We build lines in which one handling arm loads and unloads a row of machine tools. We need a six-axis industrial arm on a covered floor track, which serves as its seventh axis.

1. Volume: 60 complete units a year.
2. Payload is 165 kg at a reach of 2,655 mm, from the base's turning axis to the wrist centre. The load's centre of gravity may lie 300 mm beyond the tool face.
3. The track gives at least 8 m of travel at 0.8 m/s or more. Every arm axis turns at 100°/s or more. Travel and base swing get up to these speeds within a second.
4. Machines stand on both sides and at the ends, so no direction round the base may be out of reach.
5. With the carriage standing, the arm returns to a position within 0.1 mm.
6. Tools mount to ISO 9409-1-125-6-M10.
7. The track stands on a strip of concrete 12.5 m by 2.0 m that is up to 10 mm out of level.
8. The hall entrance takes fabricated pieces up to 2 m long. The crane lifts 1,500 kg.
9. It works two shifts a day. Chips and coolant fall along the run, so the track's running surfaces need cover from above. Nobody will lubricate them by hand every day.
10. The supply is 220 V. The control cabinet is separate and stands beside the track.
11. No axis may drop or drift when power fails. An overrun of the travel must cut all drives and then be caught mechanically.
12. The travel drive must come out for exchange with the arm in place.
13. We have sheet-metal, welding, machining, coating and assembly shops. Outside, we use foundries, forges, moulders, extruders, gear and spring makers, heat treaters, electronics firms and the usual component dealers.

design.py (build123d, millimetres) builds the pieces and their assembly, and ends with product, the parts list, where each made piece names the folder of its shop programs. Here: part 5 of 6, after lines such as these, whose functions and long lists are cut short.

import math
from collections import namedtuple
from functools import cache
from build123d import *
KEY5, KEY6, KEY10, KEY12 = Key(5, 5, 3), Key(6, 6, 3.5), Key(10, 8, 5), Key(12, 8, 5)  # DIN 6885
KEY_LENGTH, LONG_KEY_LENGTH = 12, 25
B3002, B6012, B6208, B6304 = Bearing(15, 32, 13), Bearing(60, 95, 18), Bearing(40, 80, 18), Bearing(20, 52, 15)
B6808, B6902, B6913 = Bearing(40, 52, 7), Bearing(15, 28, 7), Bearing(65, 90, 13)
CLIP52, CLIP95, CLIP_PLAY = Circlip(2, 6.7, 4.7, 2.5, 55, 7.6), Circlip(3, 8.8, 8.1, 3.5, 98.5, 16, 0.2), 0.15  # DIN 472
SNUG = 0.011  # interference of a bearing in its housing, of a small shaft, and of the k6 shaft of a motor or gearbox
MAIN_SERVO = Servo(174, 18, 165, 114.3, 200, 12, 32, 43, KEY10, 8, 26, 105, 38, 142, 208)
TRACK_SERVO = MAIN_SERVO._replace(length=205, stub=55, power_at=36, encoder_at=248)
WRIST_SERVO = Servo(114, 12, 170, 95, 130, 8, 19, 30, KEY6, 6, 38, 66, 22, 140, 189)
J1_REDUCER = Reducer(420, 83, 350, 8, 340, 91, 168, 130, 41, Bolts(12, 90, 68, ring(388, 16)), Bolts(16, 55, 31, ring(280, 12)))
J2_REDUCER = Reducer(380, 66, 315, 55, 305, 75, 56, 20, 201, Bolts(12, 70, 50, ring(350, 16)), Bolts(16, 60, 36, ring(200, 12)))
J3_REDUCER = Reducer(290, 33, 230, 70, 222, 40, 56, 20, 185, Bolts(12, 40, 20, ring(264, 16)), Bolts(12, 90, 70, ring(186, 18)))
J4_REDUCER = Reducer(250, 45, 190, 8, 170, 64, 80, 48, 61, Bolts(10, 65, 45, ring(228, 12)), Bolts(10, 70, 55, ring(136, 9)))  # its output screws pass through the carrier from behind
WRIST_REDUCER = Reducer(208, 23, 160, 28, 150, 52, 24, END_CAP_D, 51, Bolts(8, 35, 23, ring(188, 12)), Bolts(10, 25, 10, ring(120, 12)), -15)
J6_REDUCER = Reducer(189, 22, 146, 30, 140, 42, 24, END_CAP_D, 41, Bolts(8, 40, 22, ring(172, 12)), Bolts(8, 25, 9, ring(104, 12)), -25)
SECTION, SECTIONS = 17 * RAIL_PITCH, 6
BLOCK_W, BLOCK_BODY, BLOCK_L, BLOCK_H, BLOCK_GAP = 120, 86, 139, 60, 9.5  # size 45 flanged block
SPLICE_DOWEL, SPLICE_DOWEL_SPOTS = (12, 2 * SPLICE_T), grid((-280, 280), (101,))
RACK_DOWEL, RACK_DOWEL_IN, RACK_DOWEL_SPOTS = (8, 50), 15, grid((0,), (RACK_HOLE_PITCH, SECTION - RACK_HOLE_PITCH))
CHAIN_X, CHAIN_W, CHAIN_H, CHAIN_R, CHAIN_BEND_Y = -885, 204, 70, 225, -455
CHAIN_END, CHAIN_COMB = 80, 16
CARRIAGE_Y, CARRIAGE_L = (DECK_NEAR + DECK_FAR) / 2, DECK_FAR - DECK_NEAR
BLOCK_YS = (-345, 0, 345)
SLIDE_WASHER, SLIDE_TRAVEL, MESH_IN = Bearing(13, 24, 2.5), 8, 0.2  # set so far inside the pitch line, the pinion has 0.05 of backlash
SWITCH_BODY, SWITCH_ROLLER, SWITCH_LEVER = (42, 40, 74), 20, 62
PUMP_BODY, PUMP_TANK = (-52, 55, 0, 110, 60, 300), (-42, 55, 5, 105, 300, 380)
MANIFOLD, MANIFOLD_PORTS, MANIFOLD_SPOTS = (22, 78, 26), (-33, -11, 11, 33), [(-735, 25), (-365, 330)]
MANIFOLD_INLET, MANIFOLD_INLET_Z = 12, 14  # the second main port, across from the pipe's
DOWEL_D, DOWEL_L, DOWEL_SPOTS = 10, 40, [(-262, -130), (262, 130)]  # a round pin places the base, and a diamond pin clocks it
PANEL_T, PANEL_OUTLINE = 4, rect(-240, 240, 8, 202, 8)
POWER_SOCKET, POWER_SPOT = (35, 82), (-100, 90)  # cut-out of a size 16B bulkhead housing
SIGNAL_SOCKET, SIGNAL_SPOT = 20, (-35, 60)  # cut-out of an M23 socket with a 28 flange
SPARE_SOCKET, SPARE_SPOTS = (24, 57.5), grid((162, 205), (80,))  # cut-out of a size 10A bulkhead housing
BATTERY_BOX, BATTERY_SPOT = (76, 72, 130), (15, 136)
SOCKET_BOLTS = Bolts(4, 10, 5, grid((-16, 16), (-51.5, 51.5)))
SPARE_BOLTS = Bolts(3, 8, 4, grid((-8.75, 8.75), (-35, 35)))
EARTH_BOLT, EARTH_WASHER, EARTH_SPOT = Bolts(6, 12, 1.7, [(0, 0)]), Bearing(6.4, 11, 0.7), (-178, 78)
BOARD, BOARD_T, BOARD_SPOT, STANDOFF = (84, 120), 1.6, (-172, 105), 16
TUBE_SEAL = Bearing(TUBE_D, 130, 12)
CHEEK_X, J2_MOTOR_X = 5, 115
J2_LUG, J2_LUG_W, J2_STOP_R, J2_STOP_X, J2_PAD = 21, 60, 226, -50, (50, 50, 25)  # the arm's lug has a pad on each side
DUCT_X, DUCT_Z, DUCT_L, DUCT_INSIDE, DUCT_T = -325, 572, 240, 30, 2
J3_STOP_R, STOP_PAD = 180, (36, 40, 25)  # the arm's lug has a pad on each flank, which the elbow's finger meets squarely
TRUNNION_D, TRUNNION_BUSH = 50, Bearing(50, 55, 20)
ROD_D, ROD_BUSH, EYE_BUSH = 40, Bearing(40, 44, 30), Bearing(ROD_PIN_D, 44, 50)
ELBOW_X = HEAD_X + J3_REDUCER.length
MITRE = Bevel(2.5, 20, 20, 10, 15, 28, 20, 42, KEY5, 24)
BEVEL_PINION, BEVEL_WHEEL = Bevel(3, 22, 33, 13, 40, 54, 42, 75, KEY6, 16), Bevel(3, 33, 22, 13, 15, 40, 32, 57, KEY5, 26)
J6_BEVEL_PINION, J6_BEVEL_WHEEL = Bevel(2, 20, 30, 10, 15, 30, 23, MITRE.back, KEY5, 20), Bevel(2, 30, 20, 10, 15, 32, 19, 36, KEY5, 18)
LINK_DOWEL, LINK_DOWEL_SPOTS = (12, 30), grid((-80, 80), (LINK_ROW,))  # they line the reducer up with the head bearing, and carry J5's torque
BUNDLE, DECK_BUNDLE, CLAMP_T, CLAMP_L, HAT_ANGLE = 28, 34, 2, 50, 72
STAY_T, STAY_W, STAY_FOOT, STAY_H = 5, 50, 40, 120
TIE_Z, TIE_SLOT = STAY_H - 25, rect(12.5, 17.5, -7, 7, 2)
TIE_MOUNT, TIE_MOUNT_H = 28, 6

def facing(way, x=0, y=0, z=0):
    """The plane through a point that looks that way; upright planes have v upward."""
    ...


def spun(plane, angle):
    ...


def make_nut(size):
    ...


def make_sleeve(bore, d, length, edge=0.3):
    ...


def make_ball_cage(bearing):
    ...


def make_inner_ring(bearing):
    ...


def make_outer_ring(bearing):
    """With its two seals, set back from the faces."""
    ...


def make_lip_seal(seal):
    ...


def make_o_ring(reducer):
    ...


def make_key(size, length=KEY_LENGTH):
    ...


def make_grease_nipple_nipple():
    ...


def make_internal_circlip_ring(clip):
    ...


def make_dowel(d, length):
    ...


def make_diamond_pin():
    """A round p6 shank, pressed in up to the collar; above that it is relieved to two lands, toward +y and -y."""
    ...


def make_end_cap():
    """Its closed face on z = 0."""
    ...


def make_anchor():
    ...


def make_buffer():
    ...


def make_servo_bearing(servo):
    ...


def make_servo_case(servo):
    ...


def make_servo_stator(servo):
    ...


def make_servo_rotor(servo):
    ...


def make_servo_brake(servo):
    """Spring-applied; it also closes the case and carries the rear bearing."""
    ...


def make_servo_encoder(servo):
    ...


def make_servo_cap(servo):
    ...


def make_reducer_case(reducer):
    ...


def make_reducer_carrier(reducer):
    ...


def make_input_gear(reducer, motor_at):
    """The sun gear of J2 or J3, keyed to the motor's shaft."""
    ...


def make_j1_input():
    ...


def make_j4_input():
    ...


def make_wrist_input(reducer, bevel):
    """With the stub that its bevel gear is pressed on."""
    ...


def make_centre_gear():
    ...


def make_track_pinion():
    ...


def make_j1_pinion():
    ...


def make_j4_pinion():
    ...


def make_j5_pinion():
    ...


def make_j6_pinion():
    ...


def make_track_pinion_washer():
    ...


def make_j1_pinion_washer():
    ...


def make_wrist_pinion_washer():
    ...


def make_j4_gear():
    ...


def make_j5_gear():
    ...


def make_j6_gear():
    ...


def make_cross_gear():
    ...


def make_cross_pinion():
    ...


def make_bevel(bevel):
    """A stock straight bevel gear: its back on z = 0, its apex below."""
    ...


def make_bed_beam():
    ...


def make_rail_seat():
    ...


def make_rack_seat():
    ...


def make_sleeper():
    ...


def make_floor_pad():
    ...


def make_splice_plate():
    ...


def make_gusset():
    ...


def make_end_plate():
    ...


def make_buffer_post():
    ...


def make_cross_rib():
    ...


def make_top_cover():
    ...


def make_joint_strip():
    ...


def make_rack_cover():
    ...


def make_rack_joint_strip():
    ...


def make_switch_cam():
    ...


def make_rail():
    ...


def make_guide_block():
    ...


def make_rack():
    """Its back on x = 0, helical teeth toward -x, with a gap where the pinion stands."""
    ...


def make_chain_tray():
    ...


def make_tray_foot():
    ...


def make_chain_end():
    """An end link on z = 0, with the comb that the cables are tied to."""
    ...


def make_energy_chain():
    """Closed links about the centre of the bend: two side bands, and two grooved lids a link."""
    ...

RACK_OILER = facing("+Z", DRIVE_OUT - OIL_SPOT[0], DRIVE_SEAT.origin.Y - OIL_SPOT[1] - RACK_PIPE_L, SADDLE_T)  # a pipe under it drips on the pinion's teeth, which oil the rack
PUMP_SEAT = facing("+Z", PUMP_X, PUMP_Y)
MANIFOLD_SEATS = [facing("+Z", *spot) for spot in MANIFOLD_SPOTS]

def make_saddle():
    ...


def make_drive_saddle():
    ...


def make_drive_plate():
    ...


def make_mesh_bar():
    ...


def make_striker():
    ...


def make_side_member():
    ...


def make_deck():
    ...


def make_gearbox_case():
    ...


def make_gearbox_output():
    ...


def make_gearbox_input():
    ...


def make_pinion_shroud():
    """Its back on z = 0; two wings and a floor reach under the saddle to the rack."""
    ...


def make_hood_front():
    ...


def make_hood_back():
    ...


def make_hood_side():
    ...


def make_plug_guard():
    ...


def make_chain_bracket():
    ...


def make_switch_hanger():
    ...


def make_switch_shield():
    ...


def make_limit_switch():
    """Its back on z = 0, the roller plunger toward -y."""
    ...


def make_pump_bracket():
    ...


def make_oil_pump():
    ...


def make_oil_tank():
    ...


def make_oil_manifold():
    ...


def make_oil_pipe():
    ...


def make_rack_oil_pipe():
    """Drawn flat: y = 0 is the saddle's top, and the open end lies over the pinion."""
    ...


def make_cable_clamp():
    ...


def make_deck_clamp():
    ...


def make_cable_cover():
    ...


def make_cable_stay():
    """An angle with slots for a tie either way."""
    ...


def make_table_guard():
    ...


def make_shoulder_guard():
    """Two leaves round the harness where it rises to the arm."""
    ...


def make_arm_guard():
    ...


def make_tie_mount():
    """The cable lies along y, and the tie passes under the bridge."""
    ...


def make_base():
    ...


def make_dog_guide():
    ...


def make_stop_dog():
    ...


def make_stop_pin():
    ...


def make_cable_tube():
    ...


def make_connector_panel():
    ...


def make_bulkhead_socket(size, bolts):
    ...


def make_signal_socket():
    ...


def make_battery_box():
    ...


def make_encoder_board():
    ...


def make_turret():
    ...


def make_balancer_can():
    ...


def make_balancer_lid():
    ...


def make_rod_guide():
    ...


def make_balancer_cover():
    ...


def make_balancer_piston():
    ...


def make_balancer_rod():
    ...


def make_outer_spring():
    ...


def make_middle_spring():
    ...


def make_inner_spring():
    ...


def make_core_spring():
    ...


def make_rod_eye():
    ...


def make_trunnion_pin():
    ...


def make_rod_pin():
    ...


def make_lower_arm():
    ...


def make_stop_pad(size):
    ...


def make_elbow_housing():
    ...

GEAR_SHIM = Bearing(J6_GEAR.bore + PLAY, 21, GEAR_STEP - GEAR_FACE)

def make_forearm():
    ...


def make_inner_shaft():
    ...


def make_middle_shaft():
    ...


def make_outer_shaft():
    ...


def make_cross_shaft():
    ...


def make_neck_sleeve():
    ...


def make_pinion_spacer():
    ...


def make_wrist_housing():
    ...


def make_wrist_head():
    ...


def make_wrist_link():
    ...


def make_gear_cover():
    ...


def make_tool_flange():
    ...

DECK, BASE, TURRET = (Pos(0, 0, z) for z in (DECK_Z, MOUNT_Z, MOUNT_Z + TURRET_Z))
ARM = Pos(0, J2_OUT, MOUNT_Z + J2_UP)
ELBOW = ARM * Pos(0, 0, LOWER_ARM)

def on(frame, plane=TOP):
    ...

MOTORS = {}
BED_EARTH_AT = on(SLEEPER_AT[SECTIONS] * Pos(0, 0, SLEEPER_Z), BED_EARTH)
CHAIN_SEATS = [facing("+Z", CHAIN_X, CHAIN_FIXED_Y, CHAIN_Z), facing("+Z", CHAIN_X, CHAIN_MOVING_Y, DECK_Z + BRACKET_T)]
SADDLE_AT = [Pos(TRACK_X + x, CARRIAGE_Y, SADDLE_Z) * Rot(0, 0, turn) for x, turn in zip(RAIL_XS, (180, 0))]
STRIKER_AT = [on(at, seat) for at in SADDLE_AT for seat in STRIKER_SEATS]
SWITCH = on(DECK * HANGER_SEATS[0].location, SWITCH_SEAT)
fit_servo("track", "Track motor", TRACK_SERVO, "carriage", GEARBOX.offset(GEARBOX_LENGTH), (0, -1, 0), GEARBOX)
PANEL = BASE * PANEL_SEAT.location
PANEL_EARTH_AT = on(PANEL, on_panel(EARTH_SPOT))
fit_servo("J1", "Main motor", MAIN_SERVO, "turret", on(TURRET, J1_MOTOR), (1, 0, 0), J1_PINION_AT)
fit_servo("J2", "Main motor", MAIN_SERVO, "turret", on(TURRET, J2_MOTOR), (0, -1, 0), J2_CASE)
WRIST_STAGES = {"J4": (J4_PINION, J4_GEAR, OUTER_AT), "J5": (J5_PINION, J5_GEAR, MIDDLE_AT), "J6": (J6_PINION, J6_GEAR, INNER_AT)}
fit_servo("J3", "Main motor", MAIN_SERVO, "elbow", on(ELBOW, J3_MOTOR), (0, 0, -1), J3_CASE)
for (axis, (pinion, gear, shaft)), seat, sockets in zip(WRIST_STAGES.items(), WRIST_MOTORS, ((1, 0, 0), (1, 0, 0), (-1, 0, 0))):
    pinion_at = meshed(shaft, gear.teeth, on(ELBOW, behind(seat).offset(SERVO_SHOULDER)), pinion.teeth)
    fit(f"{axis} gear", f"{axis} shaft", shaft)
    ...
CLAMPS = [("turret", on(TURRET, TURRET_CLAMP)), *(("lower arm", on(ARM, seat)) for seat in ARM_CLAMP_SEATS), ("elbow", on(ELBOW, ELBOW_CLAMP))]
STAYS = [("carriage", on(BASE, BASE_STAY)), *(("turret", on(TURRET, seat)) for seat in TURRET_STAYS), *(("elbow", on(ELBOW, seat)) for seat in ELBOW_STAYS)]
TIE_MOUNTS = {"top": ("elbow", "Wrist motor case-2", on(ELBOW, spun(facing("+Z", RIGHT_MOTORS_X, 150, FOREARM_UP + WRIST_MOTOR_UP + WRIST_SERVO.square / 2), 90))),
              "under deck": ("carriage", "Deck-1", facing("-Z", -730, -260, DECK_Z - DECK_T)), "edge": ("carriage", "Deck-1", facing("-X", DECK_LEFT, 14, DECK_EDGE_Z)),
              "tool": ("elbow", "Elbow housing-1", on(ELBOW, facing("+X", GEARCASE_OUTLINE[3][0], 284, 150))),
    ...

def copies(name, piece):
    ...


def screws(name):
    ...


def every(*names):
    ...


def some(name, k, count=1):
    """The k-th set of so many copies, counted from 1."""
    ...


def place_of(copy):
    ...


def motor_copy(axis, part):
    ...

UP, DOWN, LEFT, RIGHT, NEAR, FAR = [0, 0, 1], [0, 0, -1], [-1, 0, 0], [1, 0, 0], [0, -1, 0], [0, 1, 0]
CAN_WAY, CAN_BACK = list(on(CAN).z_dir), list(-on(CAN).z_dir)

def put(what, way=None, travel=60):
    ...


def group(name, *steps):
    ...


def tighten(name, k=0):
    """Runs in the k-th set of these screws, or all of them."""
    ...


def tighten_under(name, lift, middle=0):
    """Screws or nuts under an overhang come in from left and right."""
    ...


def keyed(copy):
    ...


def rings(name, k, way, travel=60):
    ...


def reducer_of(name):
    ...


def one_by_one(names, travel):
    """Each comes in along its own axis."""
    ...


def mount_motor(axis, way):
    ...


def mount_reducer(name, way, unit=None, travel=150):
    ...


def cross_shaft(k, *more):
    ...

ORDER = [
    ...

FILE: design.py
    put("Rack cover", UP), tighten("Rack cover screw"), put("Rack joint strip", UP), put("Guide block", NEAR, 1300),
    group("oiled saddle", put("Drive saddle"), put("Rack oil pipe", DOWN, 20)), put("@oiled saddle", UP), put("Saddle", UP), tighten("Block screw"), *one_by_one(every("Striker"), 20), *(tighten("Striker screw", k + 1) for k in range(len(STRIKER_AT))),
    group("drive", put("Drive plate"), put(every("Gearbox case", "Gearbox output", "Gearbox input"), UP, 110), tighten("Gearbox screw"),
          put("Track pinion", DOWN, 70), put("Track pinion washer", DOWN, 20), tighten("Track pinion screw")),
    {"put": ["@drive"], "path": [[-12, 0, 0], [0, 0, 130]]}, put("Drive plate washer", UP, 20), tighten("Drive plate screw"),
    group("mesh bar", put("Mesh bar"), put("Mesh nut", LEFT, 20), tighten("Mesh screw")), put("@mesh bar", LEFT), tighten("Mesh bar screw"),
    put("Pinion shroud", LEFT, 160), tighten("Shroud screw"), put("Side member", UP), tighten("Side screw"),
    put("Top cover", UP), tighten("Cover screw"), put("Joint strip", UP), put("Deck", UP, 140), tighten("Deck screw"), tighten("Deck edge screw"), *mount_motor("track", UP),
    *(step for k, way, inward in ((1, NEAR, FAR), (2, FAR, NEAR)) for step in (
        group(f"end {k}", put(f"End plate-{k}"), put(some("Buffer post", k, 2), inward), tighten("Post stud", k), put(some("Buffer nut", k, 2), way), put(some("Buffer", k, 2), inward)),
        put(f"@end {k}", way, 350), tighten("End screw", k), tighten("End top screw", k), tighten("End side screw", k))),
    group("switch", put("Switch hanger"), put("Limit switch", LEFT), tighten("Switch screw")), put("@switch", LEFT, 180), put("Switch shield", NEAR, 70), tighten("Hanger screw"), put("Hanger nut", DOWN, 15),
    group("hood", put("Hood front"), put("Hood side-1", LEFT), put("Hood side-2", RIGHT), put("Hood back", FAR)), put("@hood", UP, 380), tighten("Hood screw"),
    group("pump", put("Pump bracket"), put(every("Oil pump", "Oil tank"), FAR), tighten("Pump screw")), put("@pump", UP), tighten("Pump foot screw"),
    group("oil line", put("Oil pipe"), put("Oil manifold", FAR, 12)), put("@oil line", UP), tighten("Manifold screw"),
    put("Tray foot", UP), tighten("Tray foot screw"), put("Chain tray", UP), tighten("Tray screw"), put("Tray nut", DOWN, 15), put("Chain bracket", UP), tighten("Chain bracket screw"),
    {"put": every("Energy chain", "Chain end"), "path": [[0, 0, 90], [-300, 0, 0]]}, tighten("Chain screw"), put("Chain nut", DOWN, 15),
    put("Earth lock washer-1", UP, 30), tighten("Earth screw", 1),

    group("J1 gears", put(reducer_of("J1 reducer")), put("Centre gear", UP), tighten("Centre gear screw")),
    group("turret", put("Turret"), *mount_reducer("J1 reducer", DOWN, unit="@J1 gears"), put("Stop pin", DOWN), tighten("Stop pin screw")),
    group("base", put("Base"), put("Cable tube", UP), put("Stop dog", UP), put("Dog guide", UP, 70), tighten("Dog guide screw"),
          put("@turret", UP, 200), tighten("J1 reducer output screw"), put("Cable stay-1", DOWN, 200), tighten("Cable stay screw", 1), put("Tube seal", UP, 40)),
    put(every("Base dowel", "Base diamond pin"), UP, 25), put("@base", UP), *tighten_under("Base screw", 90),
    *(step for k in (4, 3, 2) for step in (*one_by_one(some("Cable stay", k), 20), tighten("Cable stay screw", k))), *mount_motor("J1", UP), put(some("Grease nipple", 1, 2), UP, 10),
    *mount_reducer("J2 reducer", LEFT), put("Lower arm", LEFT, 40), tighten("J2 reducer output screw"), *mount_motor("J2", RIGHT), tighten("Drain screw"),
    *one_by_one(every("Stop pad", "J2 stop pad"), 20), *(tighten("Stop screw", k) for k in (1, 2, 3, 4)),

    group("lid", put("Balancer lid"), put("Rod guide", CAN_BACK), put("Rod bush-1", CAN_WAY), put("Rod bush-2", CAN_BACK)), group("eye", put("Rod eye"), put("Eye bush", RIGHT)),
    group("plunger", put("Balancer rod"), put("Balancer piston", CAN_BACK), put("Piston nut", CAN_BACK)),
    group("balancer", put("Balancer can"), put("Trunnion bush-1", LEFT), put("Trunnion bush-2", RIGHT), put("@plunger", CAN_WAY, 450), put("Outer spring", CAN_WAY, 450), put("Middle spring", CAN_WAY, 450), put("Inner spring", CAN_WAY, 480),
          put("Core spring", CAN_WAY, 500), put("@lid", CAN_WAY, 280), tighten("Lid screw"), put("@eye", CAN_WAY)),  # a press holds the lid down on the springs, with a pilot on the rod's thread
    put("@balancer", CAN_BACK, 420), *(step for k, way in ((1, LEFT), (2, RIGHT)) for step in (put(f"Trunnion pin-{k}", way, 120), tighten("Trunnion screw", k))),
    put("Rod pin", LEFT, 175), tighten("Rod pin screw"),  # a horseshoe spacer between lid and eye holds the rod out until the pin is in
    put("Balancer cover", CAN_BACK), tighten("Balancer cover screw"),

    group("outer shaft", put("Outer shaft"), rings("Forearm bearing", 1, NEAR), keyed("Large key-1"), keyed("Long key-1")),
    group("inner shafts", put("Middle shaft"), put("Inner shaft", FAR, 1020), rings("Mitre bearing", 1, FAR), rings("Inner bearing", 1, NEAR), rings("Neck bearing", 1, FAR, 110),
          put("Pinion spacer", FAR, 90), keyed("Large key-3"), put("Bevel pinion", FAR), keyed("Small key-2"), put("Mitre gear-1", FAR)),
    cross_shaft(1), group("wrist", put("Wrist housing"), put("@cross shaft 1", LEFT, 90), put("Circlip-1", LEFT, 30), put("Mitre gear-2", RIGHT, 120),
                          put("@inner shafts", NEAR, 200), put("Neck sleeve", NEAR, 910), put(reducer_of("J4 reducer"), NEAR, 840), tighten("J4 reducer output screw")),
    group("J5 gears", put(reducer_of("Wrist reducer")), put("Bevel wheel", LEFT), put("Reducer end cap-1", RIGHT, 15)),
    group("J6 gears", put(reducer_of("J6 reducer")), put("J6 bevel wheel", UP), put("Reducer end cap-2", DOWN, 15)),
    cross_shaft(2, put("J6 bevel pinion", RIGHT)),
    group("head", put("Wrist head"), put("@cross shaft 2", LEFT, 100), put("Circlip-2", LEFT, 30), put("Cross pinion", LEFT),
          *mount_reducer("J6 reducer", DOWN, "@J6 gears"), put("Tool flange", DOWN), tighten("J6 reducer output screw")),
    group("forearm", put("Forearm"), put("@outer shaft", NEAR, 760), put("Forearm circlip", NEAR, 30), put("J4 gear", NEAR), *mount_reducer("J4 reducer", FAR, "@wrist", 800),
          rings("Middle bearing", 1, NEAR), keyed("Large key-2"), put("J5 gear", NEAR), put("Gear shim", NEAR), keyed("Small key-1"), put("J6 gear", NEAR),
          *mount_reducer("Wrist reducer", RIGHT, "@J5 gears"), put("@head", LEFT, 240), rings("Head bearing", 1, LEFT), put("Wrist link", RIGHT), tighten("Wrist reducer output screw"), tighten("Link screw"),
          put("Link dowel", RIGHT, 35), put("Cross gear", LEFT), put("Gear cover", LEFT), tighten("Gear cover screw")),
    group("elbow", put("Elbow housing"), *mount_reducer("J3 reducer", LEFT), put("Grease nipple-3", UP, 10), put("Grease nipple-4", NEAR, 10),
          *(step for k in (5, 6) for step in (put(f"Cable stay-{k}", RIGHT), tighten("Cable stay screw", k)))),
    put("@elbow", RIGHT), tighten("J3 reducer output screw"), *mount_motor("J3", RIGHT), put("@forearm", FAR, 80), *(put(screw, FAR, 42) for screw in every("Forearm screw")),
    *(step for axis in WRIST_STAGES for step in mount_motor(axis, NEAR)),
    *one_by_one(some("Grease nipple", 3, 2) + every("Grease plug", "Tie mount"), 8),

    group("panel", put("Connector panel"), put("Standoff", NEAR, 15),
          put(every("Power socket", "Signal socket", "Spare socket", "Battery box"), NEAR, 140), tighten("M3 socket screw"), tighten("M4 socket screw"), tighten("Panel plug"),
          put("Earth lock washer-2", NEAR, 30), tighten("Earth screw", 2), put("Earth nut", FAR, 15), put("Encoder board", FAR), tighten("Board screw")),
    put("@panel", NEAR, 140), tighten("Panel screw"), put("Deck clamp", UP, 40), tighten("Deck clamp screw"),
    {"put": ["Cable clamp-1"], "path": [[0, 0, 30], [0, -300, 0]]}, {"put": some("Cable clamp screw", 1, 2), "path": [[0, 0, 55], [0, -330, 0]]},  # under the balancer
    *(step for k, (_, seat) in enumerate(CLAMPS[1:], 2) for step in (put(f"Cable clamp-{k}", list(seat.z_dir), 30), tighten("Cable clamp screw", k))),
    put("Shoulder guard", LEFT), tighten("Shoulder guard screw"), put("Table guard", NEAR), tighten("Table guard screw"),
    put("Cable cover", LEFT), tighten("Cable cover screw"), put("Arm guard", LEFT), tighten("Arm guard screw"), put("Plug guard", NEAR, 300), tighten("Guard screw"),
]


# ================================================================ wiring
# The controller stands in its own cabinet; its cables come in at the chain's fixed end.
#   U, V, W and PE of each motor, from seven fused servo amplifiers: 12 A at the supply's 220 V for the track;
#     14 A for J1 and J3, 16 A for J2 and 7 A for J4 to J6 at 400 V, from the cabinet's transformer.
#     The arm's motors are reached by two power cables (J1 to J3, J4 to J6) and the power socket, the track's by a cable of its own.
#   90 V, 0.4 A each, from the brake outputs: two cores beside each motor's phases. Without them the brakes hold.
#   5.2 V, 0.2 A each, and a data pair, from the encoder inputs, losing 0.35 V: by the signal cable, signal socket and encoder board; the track's by its own cable.
#   6 V from the battery box, through the encoder board, keeps the arm's turn counts; the cabinet's battery keeps the track's.
#   24 V: 1.3 A from a timer output to the oil pump; 0.1 A through each of the limit switch's two contacts.
#   These contacts lie in series with the cabinet's stop buttons, and drop the amplifiers' contactors and all brakes until they are reset.
#   Bed and base each have an earth screw, with a wire to the cabinet.
ARM_AXES = [axis for axis in MOTORS if axis != "track"]
MOTOR_CORES = {"U": "red", "V": "white", "W": "black", "PE": "green-yellow", "BK+": "orange", "BK-": "blue"}
ENCODER_COLOURS = ["red", "black", "white", "blue", "pink", "grey"]
PLUG_EXITS = {"J1": NEAR, "J3": [-0.6, 0.8, 0], "J4": [0, 0.6, -0.8], "J5": [0, 0.6, -0.8], "J6": [0, 0.6, 0.8]}  # angled plugs
ENCODER_CABLE = "6x0.14 screened twisted-pair robot cable"


def encoder_nets(axis):
    return ["+5V", "GND", f"{axis}_D+", f"{axis}_D-", "VB", "GND"]


BOARD_SOCKETS = {**{axis: encoder_nets(axis) for axis in ARM_AXES}, "J7": ["+5V", "GND", *(net for axis in ARM_AXES for net in encoder_nets(axis)[2:4])], "J8": ["BAT", "GND"]}
SIGNAL_PINS = [19, 6, *range(1, 5), *range(7, 11), *range(13, 17)]  # the supply takes the two large contacts
DATA_COLOURS, SIGNAL_AMPS = ENCODER_COLOURS[2:4] * len(ARM_AXES), [1.2, 1.2] + [0.01, 0.01] * len(ARM_AXES)


def point(frame, *xyz):
    return list((frame * Pos(*xyz)).position)


def end(copy, by, plane, **more):
    return {"on": copy, "by": by, "at": list(plane.origin), "out": list(plane.z_dir), "row": list(plane.x_dir), **more}


def earth_ring(copy, seat, way):
    return {"on": copy, "by": "ring M6", "at": list(seat.offset(EARTH_WASHER.width).origin), "out": way, "row": list(seat.z_dir)}


def motor_ends(axis):
    name, _, (power, encoder) = MOTORS[axis]
    small, keyed_by = name == "Wrist motor", "length and label"
    angled = {"exit": PLUG_EXITS[axis], "row": list(power.z_dir.cross(Vector(PLUG_EXITS[axis])))} if axis in PLUG_EXITS else {}
    return {f"{axis} power": end(motor_copy(axis, "case"), "M17 6" if small else "M23 6", power, keyed=keyed_by, **angled),
            f"{axis} encoder": end(motor_copy(axis, "cap"), "M12 8", encoder, keyed=keyed_by, **angled)}


def in_clamp(copy, bundle=BUNDLE):
    seat = place_of(copy)
    return {"by": copy, "at": list(seat.offset(bundle / 2).origin), "along": list(seat.y_dir)}

def on_stay(k, beside, across=False, **more):
    """Tied at the slots, so far from the stay's back."""
    seat = STAYS[k - 1][1]
    return {"tie": f"Cable stay-{k}", "at": point(seat.location, 0, beside, TIE_Z), "along": list(seat.x_dir if across else seat.z_dir), **more}


def on_mounts(bundle, *names):
    return {name: {"tie": copy, "at": list(seat.offset(TIE_MOUNT_H + bundle / 2).origin), "along": list(seat.y_dir)}
            for copy, (name, (_, _, seat)) in zip(every("Tie mount"), TIE_MOUNTS.items()) if name.startswith(names)}


def motor_cores(axis):
    """Net, pin of the power socket, pin of the motor, square millimetres, colour and amps."""
    size, amps = (2.5, 7) if axis in WRIST_STAGES else (4, 16 if axis == "J2" else 14)
    return [("PE" if core == "PE" else f"{axis}_{core}", 6 * ARM_AXES.index(axis) + pin, pin, size if pin < 5 else 0.5, colour, amps if pin < 4 else 0.4 * (pin > 4))
            for pin, (core, colour) in enumerate(MOTOR_CORES.items(), 1)]


def motor_wires(axis):
    return [[net, f"power.{socket}", f"{axis} power.{pin}", f"{size} mm2{' PTFE' * (axis == 'J2' and pin < 5)} flex 600 V {colour}", amps] for net, socket, pin, size, colour, amps in motor_cores(axis)]


def power_cable(axes, d):
    cores = [[net, str(socket), str(socket), f"{colour} {size} mm2", amps] for axis in axes for net, socket, _, size, colour, amps in motor_cores(axis)]
    return {"kind": f"{len(cores)}x{motor_cores(axes[0])[0][3]} screened PTFE 600 V robot cable", "d": d, "from": "cabinet power", "to": "power", "cores": cores}


def cable(kind, start, finish, nets, colours, amps, pins=range(1, 7)):
    return {"kind": kind, "from": start, "to": finish, "cores": [[net, str(pin), str(pin), colour, load] for pin, net, colour, load in zip(pins, nets, colours, amps)]}


def encoder_cable(axis, start):
    return cable(ENCODER_CABLE, start, f"{axis} encoder", encoder_nets(axis), [f"{colour} 0.34 mm2" for colour in ENCODER_COLOURS[:2]] + ENCODER_COLOURS[2:], (0.2, 0.2, 0.01, 0.01, 0.001, 0.001))


def panel_face(spot, way, z):
    return on(PANEL, spun(facing(way, *spot, PANEL_T + z), 90))


def finished_later(entries):
    """Ends that are plugged, or ties that are closed, once the whole robot stands."""
    return {name: {**entry, "after": every("Tie mount")[-1]} for name, entry in entries.items()}


def sleeved(*via, cover="sleeve"):
    return {"via": list(via), "cover": cover}


def at_turret(*points):
    return [point(TURRET, *p) for p in points]


def at_elbow(*points):
    return [point(ELBOW, *p) for p in points]


ARM_HARNESS = {
    "name": "Arm", "after": "Tube seal-1",
    "ends": {"power": end("Connector panel-1", "heavy-duty 40", panel_face(POWER_SPOT, "-Z", -20), drawn="Power socket-1", amps=16),
             "signal": end("Connector panel-1", "M23 19", panel_face(SIGNAL_SPOT, "-Z", -20), drawn="Signal socket-1"),
             **{f"spare {k}": end("Connector panel-1", "heavy-duty 15", panel_face(spot, "-Z", -20), drawn=f"Spare socket-{k}", amps=5, keyed="label") for k, spot in enumerate(SPARE_SPOTS, 1)},
             **{f"board {ref}": {"board": "Encoder board-1", "ref": ref, "keyed": "length and label"} for ref in [*ARM_AXES, "J7"]},
             **finished_later({name: {**plug, "fitted_in_place": True} for axis in ARM_AXES for name, plug in motor_ends(axis).items()}),
             "spare ends": {"by": "open", "body": "elbow", "at": point(ELBOW, 180.5, 284, 200), "out": DOWN}},  # the tool's maker joins these
    "holds": {"box": {"at": point(BASE, -120, -352, 85), "along": [0.7, 0.7, 0]}, "neck": {"at": point(BASE, -40, -230, 60), "along": FAR}, "base": on_stay(1, -18),
              "axis": on_stay(4, STAY_T + 16, True, after=some("Cable stay screw", 4, 2)[-1]),  # J1's twist spreads over the straight length up to this tie
              "table": in_clamp("Cable clamp-1"), "shoulder": on_stay(3, STAY_T + BUNDLE / 2, after="Grease nipple-2"), "hub": in_clamp("Cable clamp-2"), "head": in_clamp("Cable clamp-3"), "elbow": in_clamp("Cable clamp-4"),
              **finished_later({"motors": on_stay(2, -10, True), "gear case": on_stay(5, -12, True), "drum": on_stay(6, -7), **on_mounts(13, "top"), **on_mounts(11, "tool")}),
              "lower fork": {"at": point(ELBOW, 220, 240, 70), "along": UP}, "upper fork": {"at": point(ELBOW, 215, 225, 190), "along": UP}},
    "runs": [*([f"board {ref}", length, "box"] for ref, length in zip([*ARM_AXES, "J7"], (150, 140, 130, 125, 125, 125, 120))), ["signal", 145, "box"], ["box", 160, "neck"], sleeved("power", 240, "neck"),
             *([f"spare {k}", length, point(BASE, 110, -350, 60), "neck"] for k, length in ((1, 320), (2, 350))),
             sleeved("neck", 335, point(BASE, 0, -50, 22), "base", cover="ties"),
             sleeved("base", 630, *at_turret((15, 18, 0)), "axis"),
             sleeved("axis", 640, *at_turret((36, -45, 405), (42, -105, 330), (55, -110, 150), (140, -112, 72)), "motors"),
             sleeved("motors", 230, *at_turret((240, -125, 215)), "J1 power"), ["motors", 260, *at_turret((230, -110, 255)), "J1 encoder"],
             sleeved("motors", 465, *at_turret((225, -105, 310), (255, 30, 356)), "J2 power"), ["motors", 515, *at_turret((240, -110, 310), (315, 50, 352)), "J2 encoder"],
             sleeved("axis", 625, *at_turret((24, -48, 420), (18, -108, 330), (25, -112, 230), (48, -160, 150), (25, -205, 85)), "table"),
             sleeved("table", 670, *at_turret((-140, -140, 68), (-128, 90, 68), (-200, 200, 68), (-270, 215, 82)), "shoulder"),
             sleeved("shoulder", 495, point(ARM, -365, -30, -50), "hub", 755, *(point(ARM, DUCT_X - DUCT_INSIDE / 2, 0, DUCT_Z + z) for z in (-DUCT_L / 2, DUCT_L / 2)),
                     "head", cover="grey sleeve"),
             sleeved("head", 770, *at_elbow((-385, 10, -20), (-440, 95, 90), (-360, 215, 115), (-230, 280, 62)), "elbow", cover="grey sleeve"),
             sleeved("elbow", 495, *at_elbow((30, 260, 0), (15, 130, -125), (10, 35, -172)), "drum"),
             sleeved("drum", 85, "J3 power"), ["drum", 205, *at_elbow((130, 60, -155)), "J3 encoder"],
             sleeved("elbow", 195, "gear case", 180, *at_elbow((195, 255, 0)), "lower fork", 125, "upper fork", 255, *at_elbow((200, 175, 315)), "top"),
             ["gear case", 215, *at_elbow((182, 286, 60)), "tool", 50, "spare ends"],
             sleeved("lower fork", 165, "J4 power"), ["lower fork", 225, *at_elbow((205, 160, 115)), "J4 encoder"],
             sleeved("upper fork", 155, "J5 power"), ["upper fork", 215, *at_elbow((205, 160, 240)), "J5 encoder"],
             sleeved("top", 295, *at_elbow((-70, 150, 350)), "J6 power"), ["top", 315, *at_elbow((-70, 120, 355)), "J6 encoder"]],
    "wires": [*(wire for axis in ARM_AXES for wire in motor_wires(axis)),
              *([net, f"signal.{SIGNAL_PINS[k]}", f"board J7.{k + 1}", f"AWG24 {[*ENCODER_COLOURS[:2], *DATA_COLOURS][k]}", SIGNAL_AMPS[k]] for k, net in enumerate(BOARD_SOCKETS["J7"]))],
    "cables": [*(encoder_cable(axis, f"board {axis}") for axis in ARM_AXES),
               *({"kind": "8x0.14 screened robot cable", "from": f"spare {k}", "to": "spare ends", "amps": 0.5} for k in (1, 2))]}

BATTERY_HARNESS = {
    "name": "Battery", "after": every("Board screw")[-1],
    "ends": {"cells": end("Battery box-1", "lead", on(PANEL, facing("-X", BATTERY_SPOT[0] - BATTERY_BOX[0] / 2, 158, -50)), pitch=8), "board": {"board": "Encoder board-1", "ref": "J8"}},
    "runs": [sleeved("cells", 155, "board", cover="twisted")],
    "wires": [["BAT", "cells.1", "board.1", "AWG24 red", 0.03], ["GND", "cells.2", "board.2", "AWG24 black", 0.03]]}

CABINET_LINES = ("power", "signal", "earth", "track power", "track encoder", "switch", "pump")
CHAIN_LANE = -45  # the cables lie on the outer side, which leaves them a wide bend on to the deck
COMBS = [point(seat.location, CHAIN_LANE, CHAIN_END - 10, CHAIN_H / 2) for seat in CHAIN_SEATS]
CHAIN_HARNESS = {
    "name": "Chain", "after": every("Panel screw")[-1],
    "ends": {**{f"cabinet {line}": {"by": "open", "at": point(CHAIN_SEATS[0].location, CHAIN_LANE + 20 * ((k + 3) % 7 - 3), 300, 30), "out": NEAR} for k, line in enumerate(CABINET_LINES)},
             "power": end("Power socket-1", "heavy-duty 40", panel_face(POWER_SPOT, "+Z", 26), amps=16), "signal": end("Signal socket-1", "M23 19", panel_face(SIGNAL_SPOT, "+Z", 22)),
             "earth": earth_ring("Connector panel-1", PANEL_EARTH_AT, DOWN), **motor_ends("track"),
             "switch": end("Limit switch-1", "M12 4", on(SWITCH.location, facing("+Y", 0, SWITCH_BODY[2], SWITCH_BODY[0] / 2))),
             "pump": end("Oil pump-1", "M12 3", on(DECK * PUMP_SEAT.location, facing("-X", PUMP_BODY[0], 55, 120)))},
    "holds": {**{name: {"tie": copy, "at": at, "along": NEAR} for name, copy, at in zip(("fixed end", "moving end"), every("Chain end"), COMBS)},
              "deck": in_clamp("Deck clamp-1", DECK_BUNDLE), "loop": {"at": [-330, -630, 470], "along": [0.85, -0.5, 0]}, **on_mounts(6, "under deck")},
    "runs": [*([f"cabinet {line}", length, "fixed end"] for line, length in zip(CABINET_LINES, (232, 233, 236, 241, 241, 236, 233))),
             {"via": ["fixed end", round(COMBS[0][1] + COMBS[1][1] - 2 * CHAIN_BEND_Y + math.pi * CHAIN_R), "moving end"], "chain": True},
             sleeved("moving end", 615, [-820, -75, 540], [-718, -160, 530], [-640, -280, 520], "deck", 355, [-510, -515, 505], [-420, -578, 480], "loop", cover="ties"),
             ["loop", 370, [-205, -680, 500], [-115, -630, 570], "power"], ["loop", 575, [-120, -720, 460], [10, -700, 510], [-20, -620, 555], "signal"],
             ["loop", 320, [-230, -630, 480], [-180, -500, 515], "earth"],
             ["moving end", 605, [-820, -70, 565], [-715, -175, 560], [-630, -240, 600], "track power"],
             ["moving end", 600, [-830, -110, 580], [-720, -170, 660], [-620, -185, 810], "track encoder"],
             ["moving end", 420, [-850, -90, 510], [-770, -110, 450], "under deck", 250, [-660, -390, 455], "switch"],
             ["moving end", 535, [-880, 50, 550], [-865, 230, 600], "pump"]],
    "wires": [["PE", "cabinet earth.1", "earth.1", "6 mm2 flex green-yellow"]],
    "cables": [power_cable(ARM_AXES[:3], 20), power_cable(ARM_AXES[3:], 17),
               {**cable("14x0.25 screened twisted-pair robot cable", "cabinet signal", "signal", BOARD_SOCKETS["J7"], ["red 1.5 mm2", "black 1.5 mm2", *DATA_COLOURS], SIGNAL_AMPS, SIGNAL_PINS), "d": 9.5},
               {**cable("6x4 screened robot cable", "cabinet track power", "track power", [core if core == "PE" else f"track_{core}" for core in MOTOR_CORES],
                        [colour + " 0.5 mm2" * core.startswith("BK") for core, colour in MOTOR_CORES.items()], (12, 12, 12, 0, 0.4, 0.4)), "d": 13},
               encoder_cable("track", "cabinet track encoder"),
               cable("4x0.34 robot cable", "cabinet switch", "switch", ("STOP1_OUT", "STOP1_IN", "STOP2_OUT", "STOP2_IN"), ("brown", "white", "blue", "black"), [0.1] * 4),
               cable("2x0.75 robot cable", "cabinet pump", "pump", ("+24V", "0V"), ("brown", "blue"), (1.3, 1.3))]}


def oil_port(k, n):
    return end(f"Oil manifold-{k}", "fitting", on(DECK * MANIFOLD_SEATS[k - 1].location, facing("+Z", 0, MANIFOLD_PORTS[n], MANIFOLD[2] + 14)))


def oil_lines(k, way, holds, runs, **more):
    """A metered hose from manifold k to each guide block of its side, and to any more points; those of the blocks go in before the saddles are on."""
    inlet = facing(way, 0, 10 - BLOCK_L / 2, BLOCK_H - 9).offset(BLOCK_BODY / 2)
    points = {**{f"block {n}": end(copy, "fitting", on(place_of(copy).location, inlet)) for n, copy in enumerate(some("Guide block", k, len(BLOCK_YS)))}, **more}
    return {"name": f"Oil {k}", "after": every("Guide block")[-1], "holds": finished_later(holds), "runs": runs,
            "ends": {**finished_later({f"port {n}": oil_port(k, n) for n in range(len(points))}), **points},
            "cables": [{"kind": "black PU hose", "d": 4, "from": f"port {n}", "to": name} for n, name in enumerate(points)]}


HARNESSES = [
    ARM_HARNESS, BATTERY_HARNESS, CHAIN_HARNESS,
    {"name": "Bed earth", "ends": {"bed": earth_ring(f"Sleeper-{SECTIONS + 1}", BED_EARTH_AT, FAR), "cabinet": {"by": "open", "at": point(BED_EARTH_AT.location, -145, 200, 30), "out": NEAR}},
     "runs": [["bed", 250, "cabinet"]], "wires": [["PE", "cabinet.1", "bed.1", "6 mm2 flex green-yellow"]]},
    {"name": "Oil feed", "ends": {"pump": end("Oil pump-1", "fitting", on(DECK * PUMP_SEAT.location, facing("-Y", -42, 0, 100))),
                                  "inlet": end("Oil manifold-1", "fitting", on(DECK * MANIFOLD_SEATS[0].location, facing("+Y", 0, MANIFOLD[1] / 2 + MANIFOLD_INLET, MANIFOLD_INLET_Z)))},
     "runs": [["pump", 200, "inlet"]], "cables": [{"kind": "black PU hose", "d": 6, "from": "pump", "to": "inlet"}]},
    oil_lines(1, "-X", {**on_mounts(9, "edge"), **on_mounts(4, "past pinion")},
              [*([f"port {n}", 120, "edge"] for n in range(3)), ["edge", 620, [-700, -200, 390], [-565, -380, 345], "block 0"],
               ["edge", 425, [-720, -105, 405], [-595, -145, 335], "block 1"], ["edge", 265, [-775, 120, 450], "past pinion", 305, "block 2"]]),
    oil_lines(2, "+X", {**on_mounts(9, "far", "side"), **on_mounts(4, "to rack")},
              [*([f"port {n}", length, [-320, 400, 570], "far 0"] for n, length in enumerate((290, 265, 245))),
               ["far 0", 202, "far 1", 202, "far 2", 202, "far 3", 185, [470, 425, 465], "side 2", 350, "side 1", 350, "side 0"],
               *([f"side {n}", 215, [480, CARRIAGE_Y + y - 50, 370], f"block {n}"] for n, y in enumerate(BLOCK_YS)),
               ["port 3", 200, [-400, 410, 565], "to rack", 370, [-560, 400, 460], [-556, 255, 435], "rack"]], rack=end("Drive saddle-1", "fitting", on(SADDLE_AT[0], RACK_OILER), after="@drive"))]


if __name__ == "__main__":
    assembly = Compound(children=[
        *copies("Floor pad", make_floor_pad()),  # Floor pad
        *copies("Anchor", make_anchor()),  # Anchor
        *copies("Anchor nut", make_nut(16)),  # Anchor nut
        *copies("Jack nut", make_nut(20)),  # Jack nut
        *screws("Jack screw"),  # Jack screw
        *copies("Sleeper", make_sleeper()),  # Sleeper
        *copies("Cross rib", make_cross_rib()),  # Cross rib
        *copies("Gusset", make_gusset()),  # Gusset
        *copies("Bed beam", make_bed_beam()),  # Bed beam
        *copies("Splice plate", make_splice_plate()),  # Splice plate
        *copies("Rack seat", make_rack_seat()),  # Rack seat
        *copies("Rail seat", make_rail_seat()),  # Rail seat
        *copies("Switch cam", make_switch_cam()),  # Switch cam
        *screws("Splice screw"),  # Splice screw
        *copies("Splice nut", make_nut(16)),  # Splice nut
        *copies("Splice dowel", make_dowel(*SPLICE_DOWEL)),  # Splice dowel
        *copies("Rail", make_rail()),  # Rail
        *screws("Rail screw"),  # Rail screw
        *copies("Rack", make_rack()),  # Rack
        *screws("Rack screw"),  # Rack screw
        *copies("Rack dowel", make_dowel(*RACK_DOWEL)),  # Rack dowel
        *copies("Rack cover", make_rack_cover()),  # Rack cover
        *screws("Rack cover screw"),  # Rack cover screw
        *copies("Rack joint strip", make_rack_joint_strip()),  # Rack joint strip
        *copies("Top cover", make_top_cover()),  # Top cover
        *screws("Cover screw"),  # Cover screw
        *copies("Joint strip", make_joint_strip()),  # Joint strip
        *copies("End plate", make_end_plate()),  # End plate
        *screws("End screw"),  # End screw
        *screws("End top screw"),  # End top screw
        *screws("End side screw"),  # End side screw
        *copies("Buffer post", make_buffer_post()),  # Buffer post
        *screws("Post stud"),  # Post stud
        *copies("Buffer", make_buffer()),  # Buffer
        *copies("Buffer nut", make_nut(12)),  # Buffer nut
        *copies("Tray foot", make_tray_foot()),  # Tray foot
        *screws("Tray foot screw"),  # Tray foot screw
        *copies("Chain tray", make_chain_tray()),  # Chain tray
        *screws("Tray screw"),  # Tray screw
        *copies("Tray nut", make_nut(6)),  # Tray nut
        *copies("Chain nut", make_nut(6)),  # Chain nut
        *copies("Earth lock washer", make_sleeve(*EARTH_WASHER, 0)),  # Earth lock washer
        *screws("Earth screw"),  # Earth screw
        *copies("Energy chain", make_energy_chain()),  # Energy chain
        *copies("Chain end", make_chain_end()),  # Chain end
        *screws("Chain screw"),  # Chain screw
        *copies("Guide block", make_guide_block()),  # Guide block
        *copies("Drive saddle", make_drive_saddle()),  # Drive saddle
        *copies("Rack oil pipe", make_rack_oil_pipe()),  # Rack oil pipe
        *copies("Saddle", make_saddle()),  # Saddle
        *screws("Block screw"),  # Block screw
        *copies("Striker", make_striker()),  # Striker
        *screws("Striker screw"),  # Striker screw
        *copies("Side member", make_side_member()),  # Side member
        *screws("Side screw"),  # Side screw
        *copies("Deck", make_deck()),  # Deck
        *screws("Deck edge screw"),  # Deck edge screw
        *screws("Deck screw"),  # Deck screw
        *copies("Drive plate", make_drive_plate()),  # Drive plate
        *copies("Drive plate washer", make_sleeve(*SLIDE_WASHER, 0)),  # Drive plate washer
        *screws("Drive plate screw"),  # Drive plate screw
        *copies("Mesh bar", make_mesh_bar()),  # Mesh bar
        *screws("Mesh bar screw"),  # Mesh bar screw
        *screws("Mesh screw"),  # Mesh screw
        *copies("Mesh nut", make_nut(8)),  # Mesh nut
        *copies("Gearbox case", make_gearbox_case()),  # Gearbox case
        *copies("Gearbox output", make_gearbox_output()),  # Gearbox output
        *copies("Gearbox input", make_gearbox_input()),  # Gearbox input
        *screws("Gearbox screw"),  # Gearbox screw
        *copies("Track pinion", make_track_pinion()),  # Track pinion
        *copies("Track pinion washer", make_track_pinion_washer()),  # Track pinion washer
        *screws("Track pinion screw"),  # Track pinion screw
        *copies("Pinion shroud", make_pinion_shroud()),  # Pinion shroud
        *screws("Shroud screw"),  # Shroud screw
        *copies("Track motor case", make_servo_case(TRACK_SERVO)),  # Track motor case
        *copies("Track motor stator", make_servo_stator(TRACK_SERVO)),  # Track motor stator
        *copies("Track motor brake", make_servo_brake(TRACK_SERVO)),  # Track motor brake
        *copies("Track motor encoder", make_servo_encoder(TRACK_SERVO)),  # Track motor encoder
        *copies("Track motor cap", make_servo_cap(TRACK_SERVO)),  # Track motor cap
        *copies("Track motor bearing", make_servo_bearing(TRACK_SERVO)),  # Track motor bearing
        *copies("Track motor rotor", make_servo_rotor(TRACK_SERVO)),  # Track motor rotor
        *screws("Track motor screw"),  # Track motor screw
        *copies("Hood front", make_hood_front()),  # Hood front
        *copies("Hood back", make_hood_back()),  # Hood back
        *copies("Hood side", make_hood_side()),  # Hood side
        *screws("Hood screw"),  # Hood screw
        *copies("Plug guard", make_plug_guard()),  # Plug guard
        *screws("Guard screw"),  # Guard screw
        *copies("Chain bracket", make_chain_bracket()),  # Chain bracket
        *screws("Chain bracket screw"),  # Chain bracket screw
        *copies("Switch hanger", make_switch_hanger()),  # Switch hanger
        *copies("Switch shield", make_switch_shield()),  # Switch shield
        *screws("Hanger screw"),  # Hanger screw
        *copies("Hanger nut", make_nut(10)),  # Hanger nut
        *copies("Limit switch", make_limit_switch()),  # Limit switch
        *screws("Switch screw"),  # Switch screw
        *copies("Pump bracket", make_pump_bracket()),  # Pump bracket
        *copies("Oil pump", make_oil_pump()),  # Oil pump
        *copies("Oil tank", make_oil_tank()),  # Oil tank
        *screws("Pump screw"),  # Pump screw
        *screws("Pump foot screw"),  # Pump foot screw
        *copies("Oil manifold", make_oil_manifold()),  # Oil manifold
        *screws("Manifold screw"),  # Manifold screw
        *copies("Oil pipe", make_oil_pipe()),  # Oil pipe
        *copies("Base dowel", make_dowel(DOWEL_D, DOWEL_L)),  # Base dowel
        *copies("Base diamond pin", make_diamond_pin()),  # Base diamond pin
        *copies("Base", make_base()),  # Base
        *screws("Base screw"),  # Base screw
        *copies("Cable tube", make_cable_tube()),  # Cable tube
        *copies("Stop dog", make_stop_dog()),  # Stop dog
        *copies("Dog guide", make_dog_guide()),  # Dog guide
        *screws("Dog guide screw"),  # Dog guide screw
        *copies("Connector panel", make_connector_panel()),  # Connector panel
        *screws("Panel screw"),  # Panel screw
        *screws("Panel plug"),  # Panel plug
        *copies("Power socket", make_bulkhead_socket(POWER_SOCKET, SOCKET_BOLTS)),  # Power socket
        *screws("M4 socket screw"),  # M4 socket screw
        *copies("Signal socket", make_signal_socket()),  # Signal socket
        *screws("M3 socket screw"),  # M3 socket screw
        *copies("Spare socket", make_bulkhead_socket(SPARE_SOCKET, SPARE_BOLTS)),  # Spare socket
        *copies("Battery box", make_battery_box()),  # Battery box
        *copies("Earth nut", make_nut(6)),  # Earth nut
        *copies("Standoff", make_sleeve(3, 4.2, STANDOFF, 0)),  # Standoff
        *copies("Encoder board", make_encoder_board()),  # Encoder board
        *screws("Board screw"),  # Board screw
        *copies("Turret", make_turret()),  # Turret
        *copies("Stop pin", make_stop_pin()),  # Stop pin
        *screws("Stop pin screw"),  # Stop pin screw
        *copies("Table guard", make_table_guard()),  # Table guard
        *screws("Table guard screw"),  # Table guard screw
        *copies("Shoulder guard", make_shoulder_guard()),  # Shoulder guard
        *screws("Shoulder guard screw"),  # Shoulder guard screw
        *copies("J1 reducer case", make_reducer_case(J1_REDUCER)),  # J1 reducer case
        *copies("J1 reducer carrier", make_reducer_carrier(J1_REDUCER)),  # J1 reducer carrier
        *copies("J1 reducer input", make_j1_input()),  # J1 reducer input
        *copies("J1 reducer seal", make_o_ring(J1_REDUCER)),  # J1 reducer seal
        *screws("J1 reducer case screw"),  # J1 reducer case screw
        *screws("J1 reducer output screw"),  # J1 reducer output screw
        *copies("Centre gear", make_centre_gear()),  # Centre gear
        *screws("Centre gear screw"),  # Centre gear screw
        *copies("Tube seal", make_lip_seal(TUBE_SEAL)),  # Tube seal
        *copies("J1 pinion", make_j1_pinion()),  # J1 pinion
        *copies("J1 pinion washer", make_j1_pinion_washer()),  # J1 pinion washer
        *screws("J1 pinion screw"),  # J1 pinion screw
        *copies("Main motor case", make_servo_case(MAIN_SERVO)),  # Main motor case
        *copies("Main motor stator", make_servo_stator(MAIN_SERVO)),  # Main motor stator
        *copies("Main motor brake", make_servo_brake(MAIN_SERVO)),  # Main motor brake
        *copies("Main motor encoder", make_servo_encoder(MAIN_SERVO)),  # Main motor encoder
        *copies("Main motor cap", make_servo_cap(MAIN_SERVO)),  # Main motor cap
        *copies("Main motor bearing", make_servo_bearing(MAIN_SERVO)),  # Main motor bearing
        *copies("Main motor rotor", make_servo_rotor(MAIN_SERVO)),  # Main motor rotor
        *screws("Main motor screw"),  # Main motor screw
        *copies("J2 reducer case", make_reducer_case(J2_REDUCER)),  # J2 reducer case
        *copies("J2 reducer carrier", make_reducer_carrier(J2_REDUCER)),  # J2 reducer carrier
        *copies("J2 reducer input", make_input_gear(J2_REDUCER, J2_MOTOR_X - CHEEK_X)),  # J2 reducer input
        *copies("J2 reducer seal", make_o_ring(J2_REDUCER)),  # J2 reducer seal
        *screws("J2 reducer case screw"),  # J2 reducer case screw
        *screws("J2 reducer output screw"),  # J2 reducer output screw
        *copies("Lower arm", make_lower_arm()),  # Lower arm
        *screws("Drain screw"),  # Drain screw
        *copies("Cable cover", make_cable_cover()),  # Cable cover
        *screws("Cable cover screw"),  # Cable cover screw
        *copies("Stop pad", make_stop_pad(STOP_PAD)),  # Stop pad
        *copies("J2 stop pad", make_stop_pad(J2_PAD)),  # J2 stop pad
        *screws("Stop screw"),  # Stop screw
        *copies("Arm guard", make_arm_guard()),  # Arm guard
        *screws("Arm guard screw"),  # Arm guard screw
        *copies("Balancer can", make_balancer_can()),  # Balancer can
        *copies("Trunnion bush", make_sleeve(*TRUNNION_BUSH)),  # Trunnion bush
        *copies("Balancer lid", make_balancer_lid()),  # Balancer lid
        *copies("Rod guide", make_rod_guide()),  # Rod guide
        *copies("Rod bush", make_sleeve(*ROD_BUSH)),  # Rod bush
        *screws("Lid screw"),  # Lid screw
        *copies("Balancer cover", make_balancer_cover()),  # Balancer cover
        *screws("Balancer cover screw"),  # Balancer cover screw
        *copies("Outer spring", make_outer_spring()),  # Outer spring
        *copies("Middle spring", make_middle_spring()),  # Middle spring
        *copies("Inner spring", make_inner_spring()),  # Inner spring
        *copies("Core spring", make_core_spring()),  # Core spring
        *copies("Balancer rod", make_balancer_rod()),  # Balancer rod
        *copies("Balancer piston", make_balancer_piston()),  # Balancer piston
        *copies("Piston nut", make_nut(24)),  # Piston nut
        *copies("Rod eye", make_rod_eye()),  # Rod eye
        *copies("Eye bush", make_sleeve(*EYE_BUSH)),  # Eye bush
        *copies("Trunnion pin", make_trunnion_pin()),  # Trunnion pin
        *screws("Trunnion screw"),  # Trunnion screw
        *copies("Rod pin", make_rod_pin()),  # Rod pin
        *screws("Rod pin screw"),  # Rod pin screw
        *copies("Elbow housing", make_elbow_housing()),  # Elbow housing
        *copies("J3 reducer case", make_reducer_case(J3_REDUCER)),  # J3 reducer case
        *copies("J3 reducer carrier", make_reducer_carrier(J3_REDUCER)),  # J3 reducer carrier
        *copies("J3 reducer input", make_input_gear(J3_REDUCER, -ELBOW_X)),  # J3 reducer input
        *copies("J3 reducer seal", make_o_ring(J3_REDUCER)),  # J3 reducer seal
        *screws("J3 reducer case screw"),  # J3 reducer case screw
        *screws("J3 reducer output screw"),  # J3 reducer output screw
        *copies("J4 gear", make_j4_gear()),  # J4 gear
        *copies("J4 pinion", make_j4_pinion()),  # J4 pinion
        *copies("Wrist pinion washer", make_wrist_pinion_washer()),  # Wrist pinion washer
        *screws("J4 pinion screw"),  # J4 pinion screw
        *screws("J5 pinion screw"),  # J5 pinion screw
        *screws("M5 set screw"),  # M5 set screw
        *copies("Wrist motor case", make_servo_case(WRIST_SERVO)),  # Wrist motor case
        *copies("Wrist motor stator", make_servo_stator(WRIST_SERVO)),  # Wrist motor stator
        *copies("Wrist motor brake", make_servo_brake(WRIST_SERVO)),  # Wrist motor brake
        *copies("Wrist motor encoder", make_servo_encoder(WRIST_SERVO)),  # Wrist motor encoder
        *copies("Wrist motor cap", make_servo_cap(WRIST_SERVO)),  # Wrist motor cap
        *copies("Wrist motor bearing", make_servo_bearing(WRIST_SERVO)),  # Wrist motor bearing
        *copies("Wrist motor rotor", make_servo_rotor(WRIST_SERVO)),  # Wrist motor rotor
        *screws("Wrist motor screw"),  # Wrist motor screw
        *copies("J5 gear", make_j5_gear()),  # J5 gear
        *copies("J5 pinion", make_j5_pinion()),  # J5 pinion
        *copies("J6 gear", make_j6_gear()),  # J6 gear
        *copies("J6 pinion", make_j6_pinion()),  # J6 pinion
        *copies("Forearm", make_forearm()),  # Forearm
        *screws("Forearm screw"),  # Forearm screw
        *copies("Outer shaft", make_outer_shaft()),  # Outer shaft
        *copies("Large key", make_key(KEY6)),  # Large key
        *copies("Long key", make_key(KEY6, LONG_KEY_LENGTH)),  # Long key
        *copies("Middle shaft", make_middle_shaft()),  # Middle shaft
        *copies("Inner shaft", make_inner_shaft()),  # Inner shaft
        *copies("Small key", make_key(KEY5)),  # Small key
        *copies("Gear shim", make_sleeve(*GEAR_SHIM, 0)),  # Gear shim
        *copies("Forearm bearing outer ring", make_outer_ring(B6012)),  # Forearm bearing outer ring
        *copies("Forearm bearing cage", make_ball_cage(B6012)),  # Forearm bearing cage
        *copies("Forearm bearing inner ring", make_inner_ring(B6012)),  # Forearm bearing inner ring
        *copies("Forearm circlip", make_internal_circlip_ring(CLIP95)),  # Forearm circlip
        *copies("Middle bearing outer ring", make_outer_ring(B6808)),  # Middle bearing outer ring
        *copies("Middle bearing cage", make_ball_cage(B6808)),  # Middle bearing cage
        *copies("Middle bearing inner ring", make_inner_ring(B6808)),  # Middle bearing inner ring
        *copies("Neck bearing outer ring", make_outer_ring(B6208)),  # Neck bearing outer ring
        *copies("Neck bearing cage", make_ball_cage(B6208)),  # Neck bearing cage
        *copies("Neck bearing inner ring", make_inner_ring(B6208)),  # Neck bearing inner ring
        *copies("Inner bearing outer ring", make_outer_ring(B6902)),  # Inner bearing outer ring
        *copies("Inner bearing cage", make_ball_cage(B6902)),  # Inner bearing cage
        *copies("Inner bearing inner ring", make_inner_ring(B6902)),  # Inner bearing inner ring
        *copies("Mitre bearing outer ring", make_outer_ring(B3002)),  # Mitre bearing outer ring
        *copies("Mitre bearing cage", make_ball_cage(B3002)),  # Mitre bearing cage
        *copies("Mitre bearing inner ring", make_inner_ring(B3002)),  # Mitre bearing inner ring
        *copies("Neck sleeve", make_neck_sleeve()),  # Neck sleeve
        *copies("Pinion spacer", make_pinion_spacer()),  # Pinion spacer
        *copies("J4 reducer case", make_reducer_case(J4_REDUCER)),  # J4 reducer case
        *copies("J4 reducer carrier", make_reducer_carrier(J4_REDUCER)),  # J4 reducer carrier
        *copies("J4 reducer input", make_j4_input()),  # J4 reducer input
        *copies("J4 reducer seal", make_o_ring(J4_REDUCER)),  # J4 reducer seal
        *screws("J4 reducer case screw"),  # J4 reducer case screw
        *screws("J4 reducer output screw"),  # J4 reducer output screw
        *copies("Wrist housing", make_wrist_housing()),  # Wrist housing
        *copies("Bevel pinion", make_bevel(BEVEL_PINION)),  # Bevel pinion
        *copies("Bevel wheel", make_bevel(BEVEL_WHEEL)),  # Bevel wheel
        *copies("Mitre gear", make_bevel(MITRE)),  # Mitre gear
        *copies("Cross shaft", make_cross_shaft()),  # Cross shaft
        *copies("Cross gear", make_cross_gear()),  # Cross gear
        *copies("Cross pinion", make_cross_pinion()),  # Cross pinion
        *copies("J6 bevel pinion", make_bevel(J6_BEVEL_PINION)),  # J6 bevel pinion
        *copies("J6 bevel wheel", make_bevel(J6_BEVEL_WHEEL)),  # J6 bevel wheel
        *copies("Circlip", make_internal_circlip_ring(CLIP52)),  # Circlip
        *copies("Cross bearing outer ring", make_outer_ring(B6304)),  # Cross bearing outer ring
        *copies("Cross bearing cage", make_ball_cage(B6304)),  # Cross bearing cage
        *copies("Cross bearing inner ring", make_inner_ring(B6304)),  # Cross bearing inner ring
        *copies("Wrist reducer case", make_reducer_case(WRIST_REDUCER)),  # Wrist reducer case
        *copies("Wrist reducer carrier", make_reducer_carrier(WRIST_REDUCER)),  # Wrist reducer carrier
        *copies("Wrist reducer input", make_wrist_input(WRIST_REDUCER, BEVEL_WHEEL)),  # Wrist reducer input
        *copies("Wrist reducer seal", make_o_ring(WRIST_REDUCER)),  # Wrist reducer seal
        *screws("Wrist reducer case screw"),  # Wrist reducer case screw
        *screws("Wrist reducer output screw"),  # Wrist reducer output screw
        *copies("J6 reducer case", make_reducer_case(J6_REDUCER)),  # J6 reducer case
        *copies("J6 reducer carrier", make_reducer_carrier(J6_REDUCER)),  # J6 reducer carrier
        *copies("J6 reducer input", make_wrist_input(J6_REDUCER, J6_BEVEL_WHEEL)),  # J6 reducer input
        *copies("J6 reducer seal", make_o_ring(J6_REDUCER)),  # J6 reducer seal
        *screws("J6 reducer case screw"),  # J6 reducer case screw
        *screws("J6 reducer output screw"),  # J6 reducer output screw
        *copies("Reducer end cap", make_end_cap()),  # Reducer end cap
        *copies("Wrist head", make_wrist_head()),  # Wrist head
        *copies("Head bearing outer ring", make_outer_ring(B6913)),  # Head bearing outer ring
        *copies("Head bearing cage", make_ball_cage(B6913)),  # Head bearing cage
        *copies("Head bearing inner ring", make_inner_ring(B6913)),  # Head bearing inner ring
        *copies("Gear cover", make_gear_cover()),  # Gear cover
        *screws("Gear cover screw"),  # Gear cover screw
        *copies("Wrist link", make_wrist_link()),  # Wrist link
        *screws("Link screw"),  # Link screw
        *copies("Link dowel", make_dowel(LINK_DOWEL[0] + SNUG, LINK_DOWEL[1])),  # Link dowel
        *copies("Tool flange", make_tool_flange()),  # Tool flange
        *copies("Deck clamp", make_deck_clamp()),  # Deck clamp
        *screws("Deck clamp screw"),  # Deck clamp screw
        *copies("Cable clamp", make_cable_clamp()),  # Cable clamp
        *screws("Cable clamp screw"),  # Cable clamp screw
        *copies("Cable stay", make_cable_stay()),  # Cable stay
        *screws("Cable stay screw"),  # Cable stay screw
        *copies("Tie mount", make_tie_mount()),  # Tie mount
        *copies("Grease nipple", make_grease_nipple_nipple()),  # Grease nipple
        *screws("Grease plug"),  # Grease plug
    ])
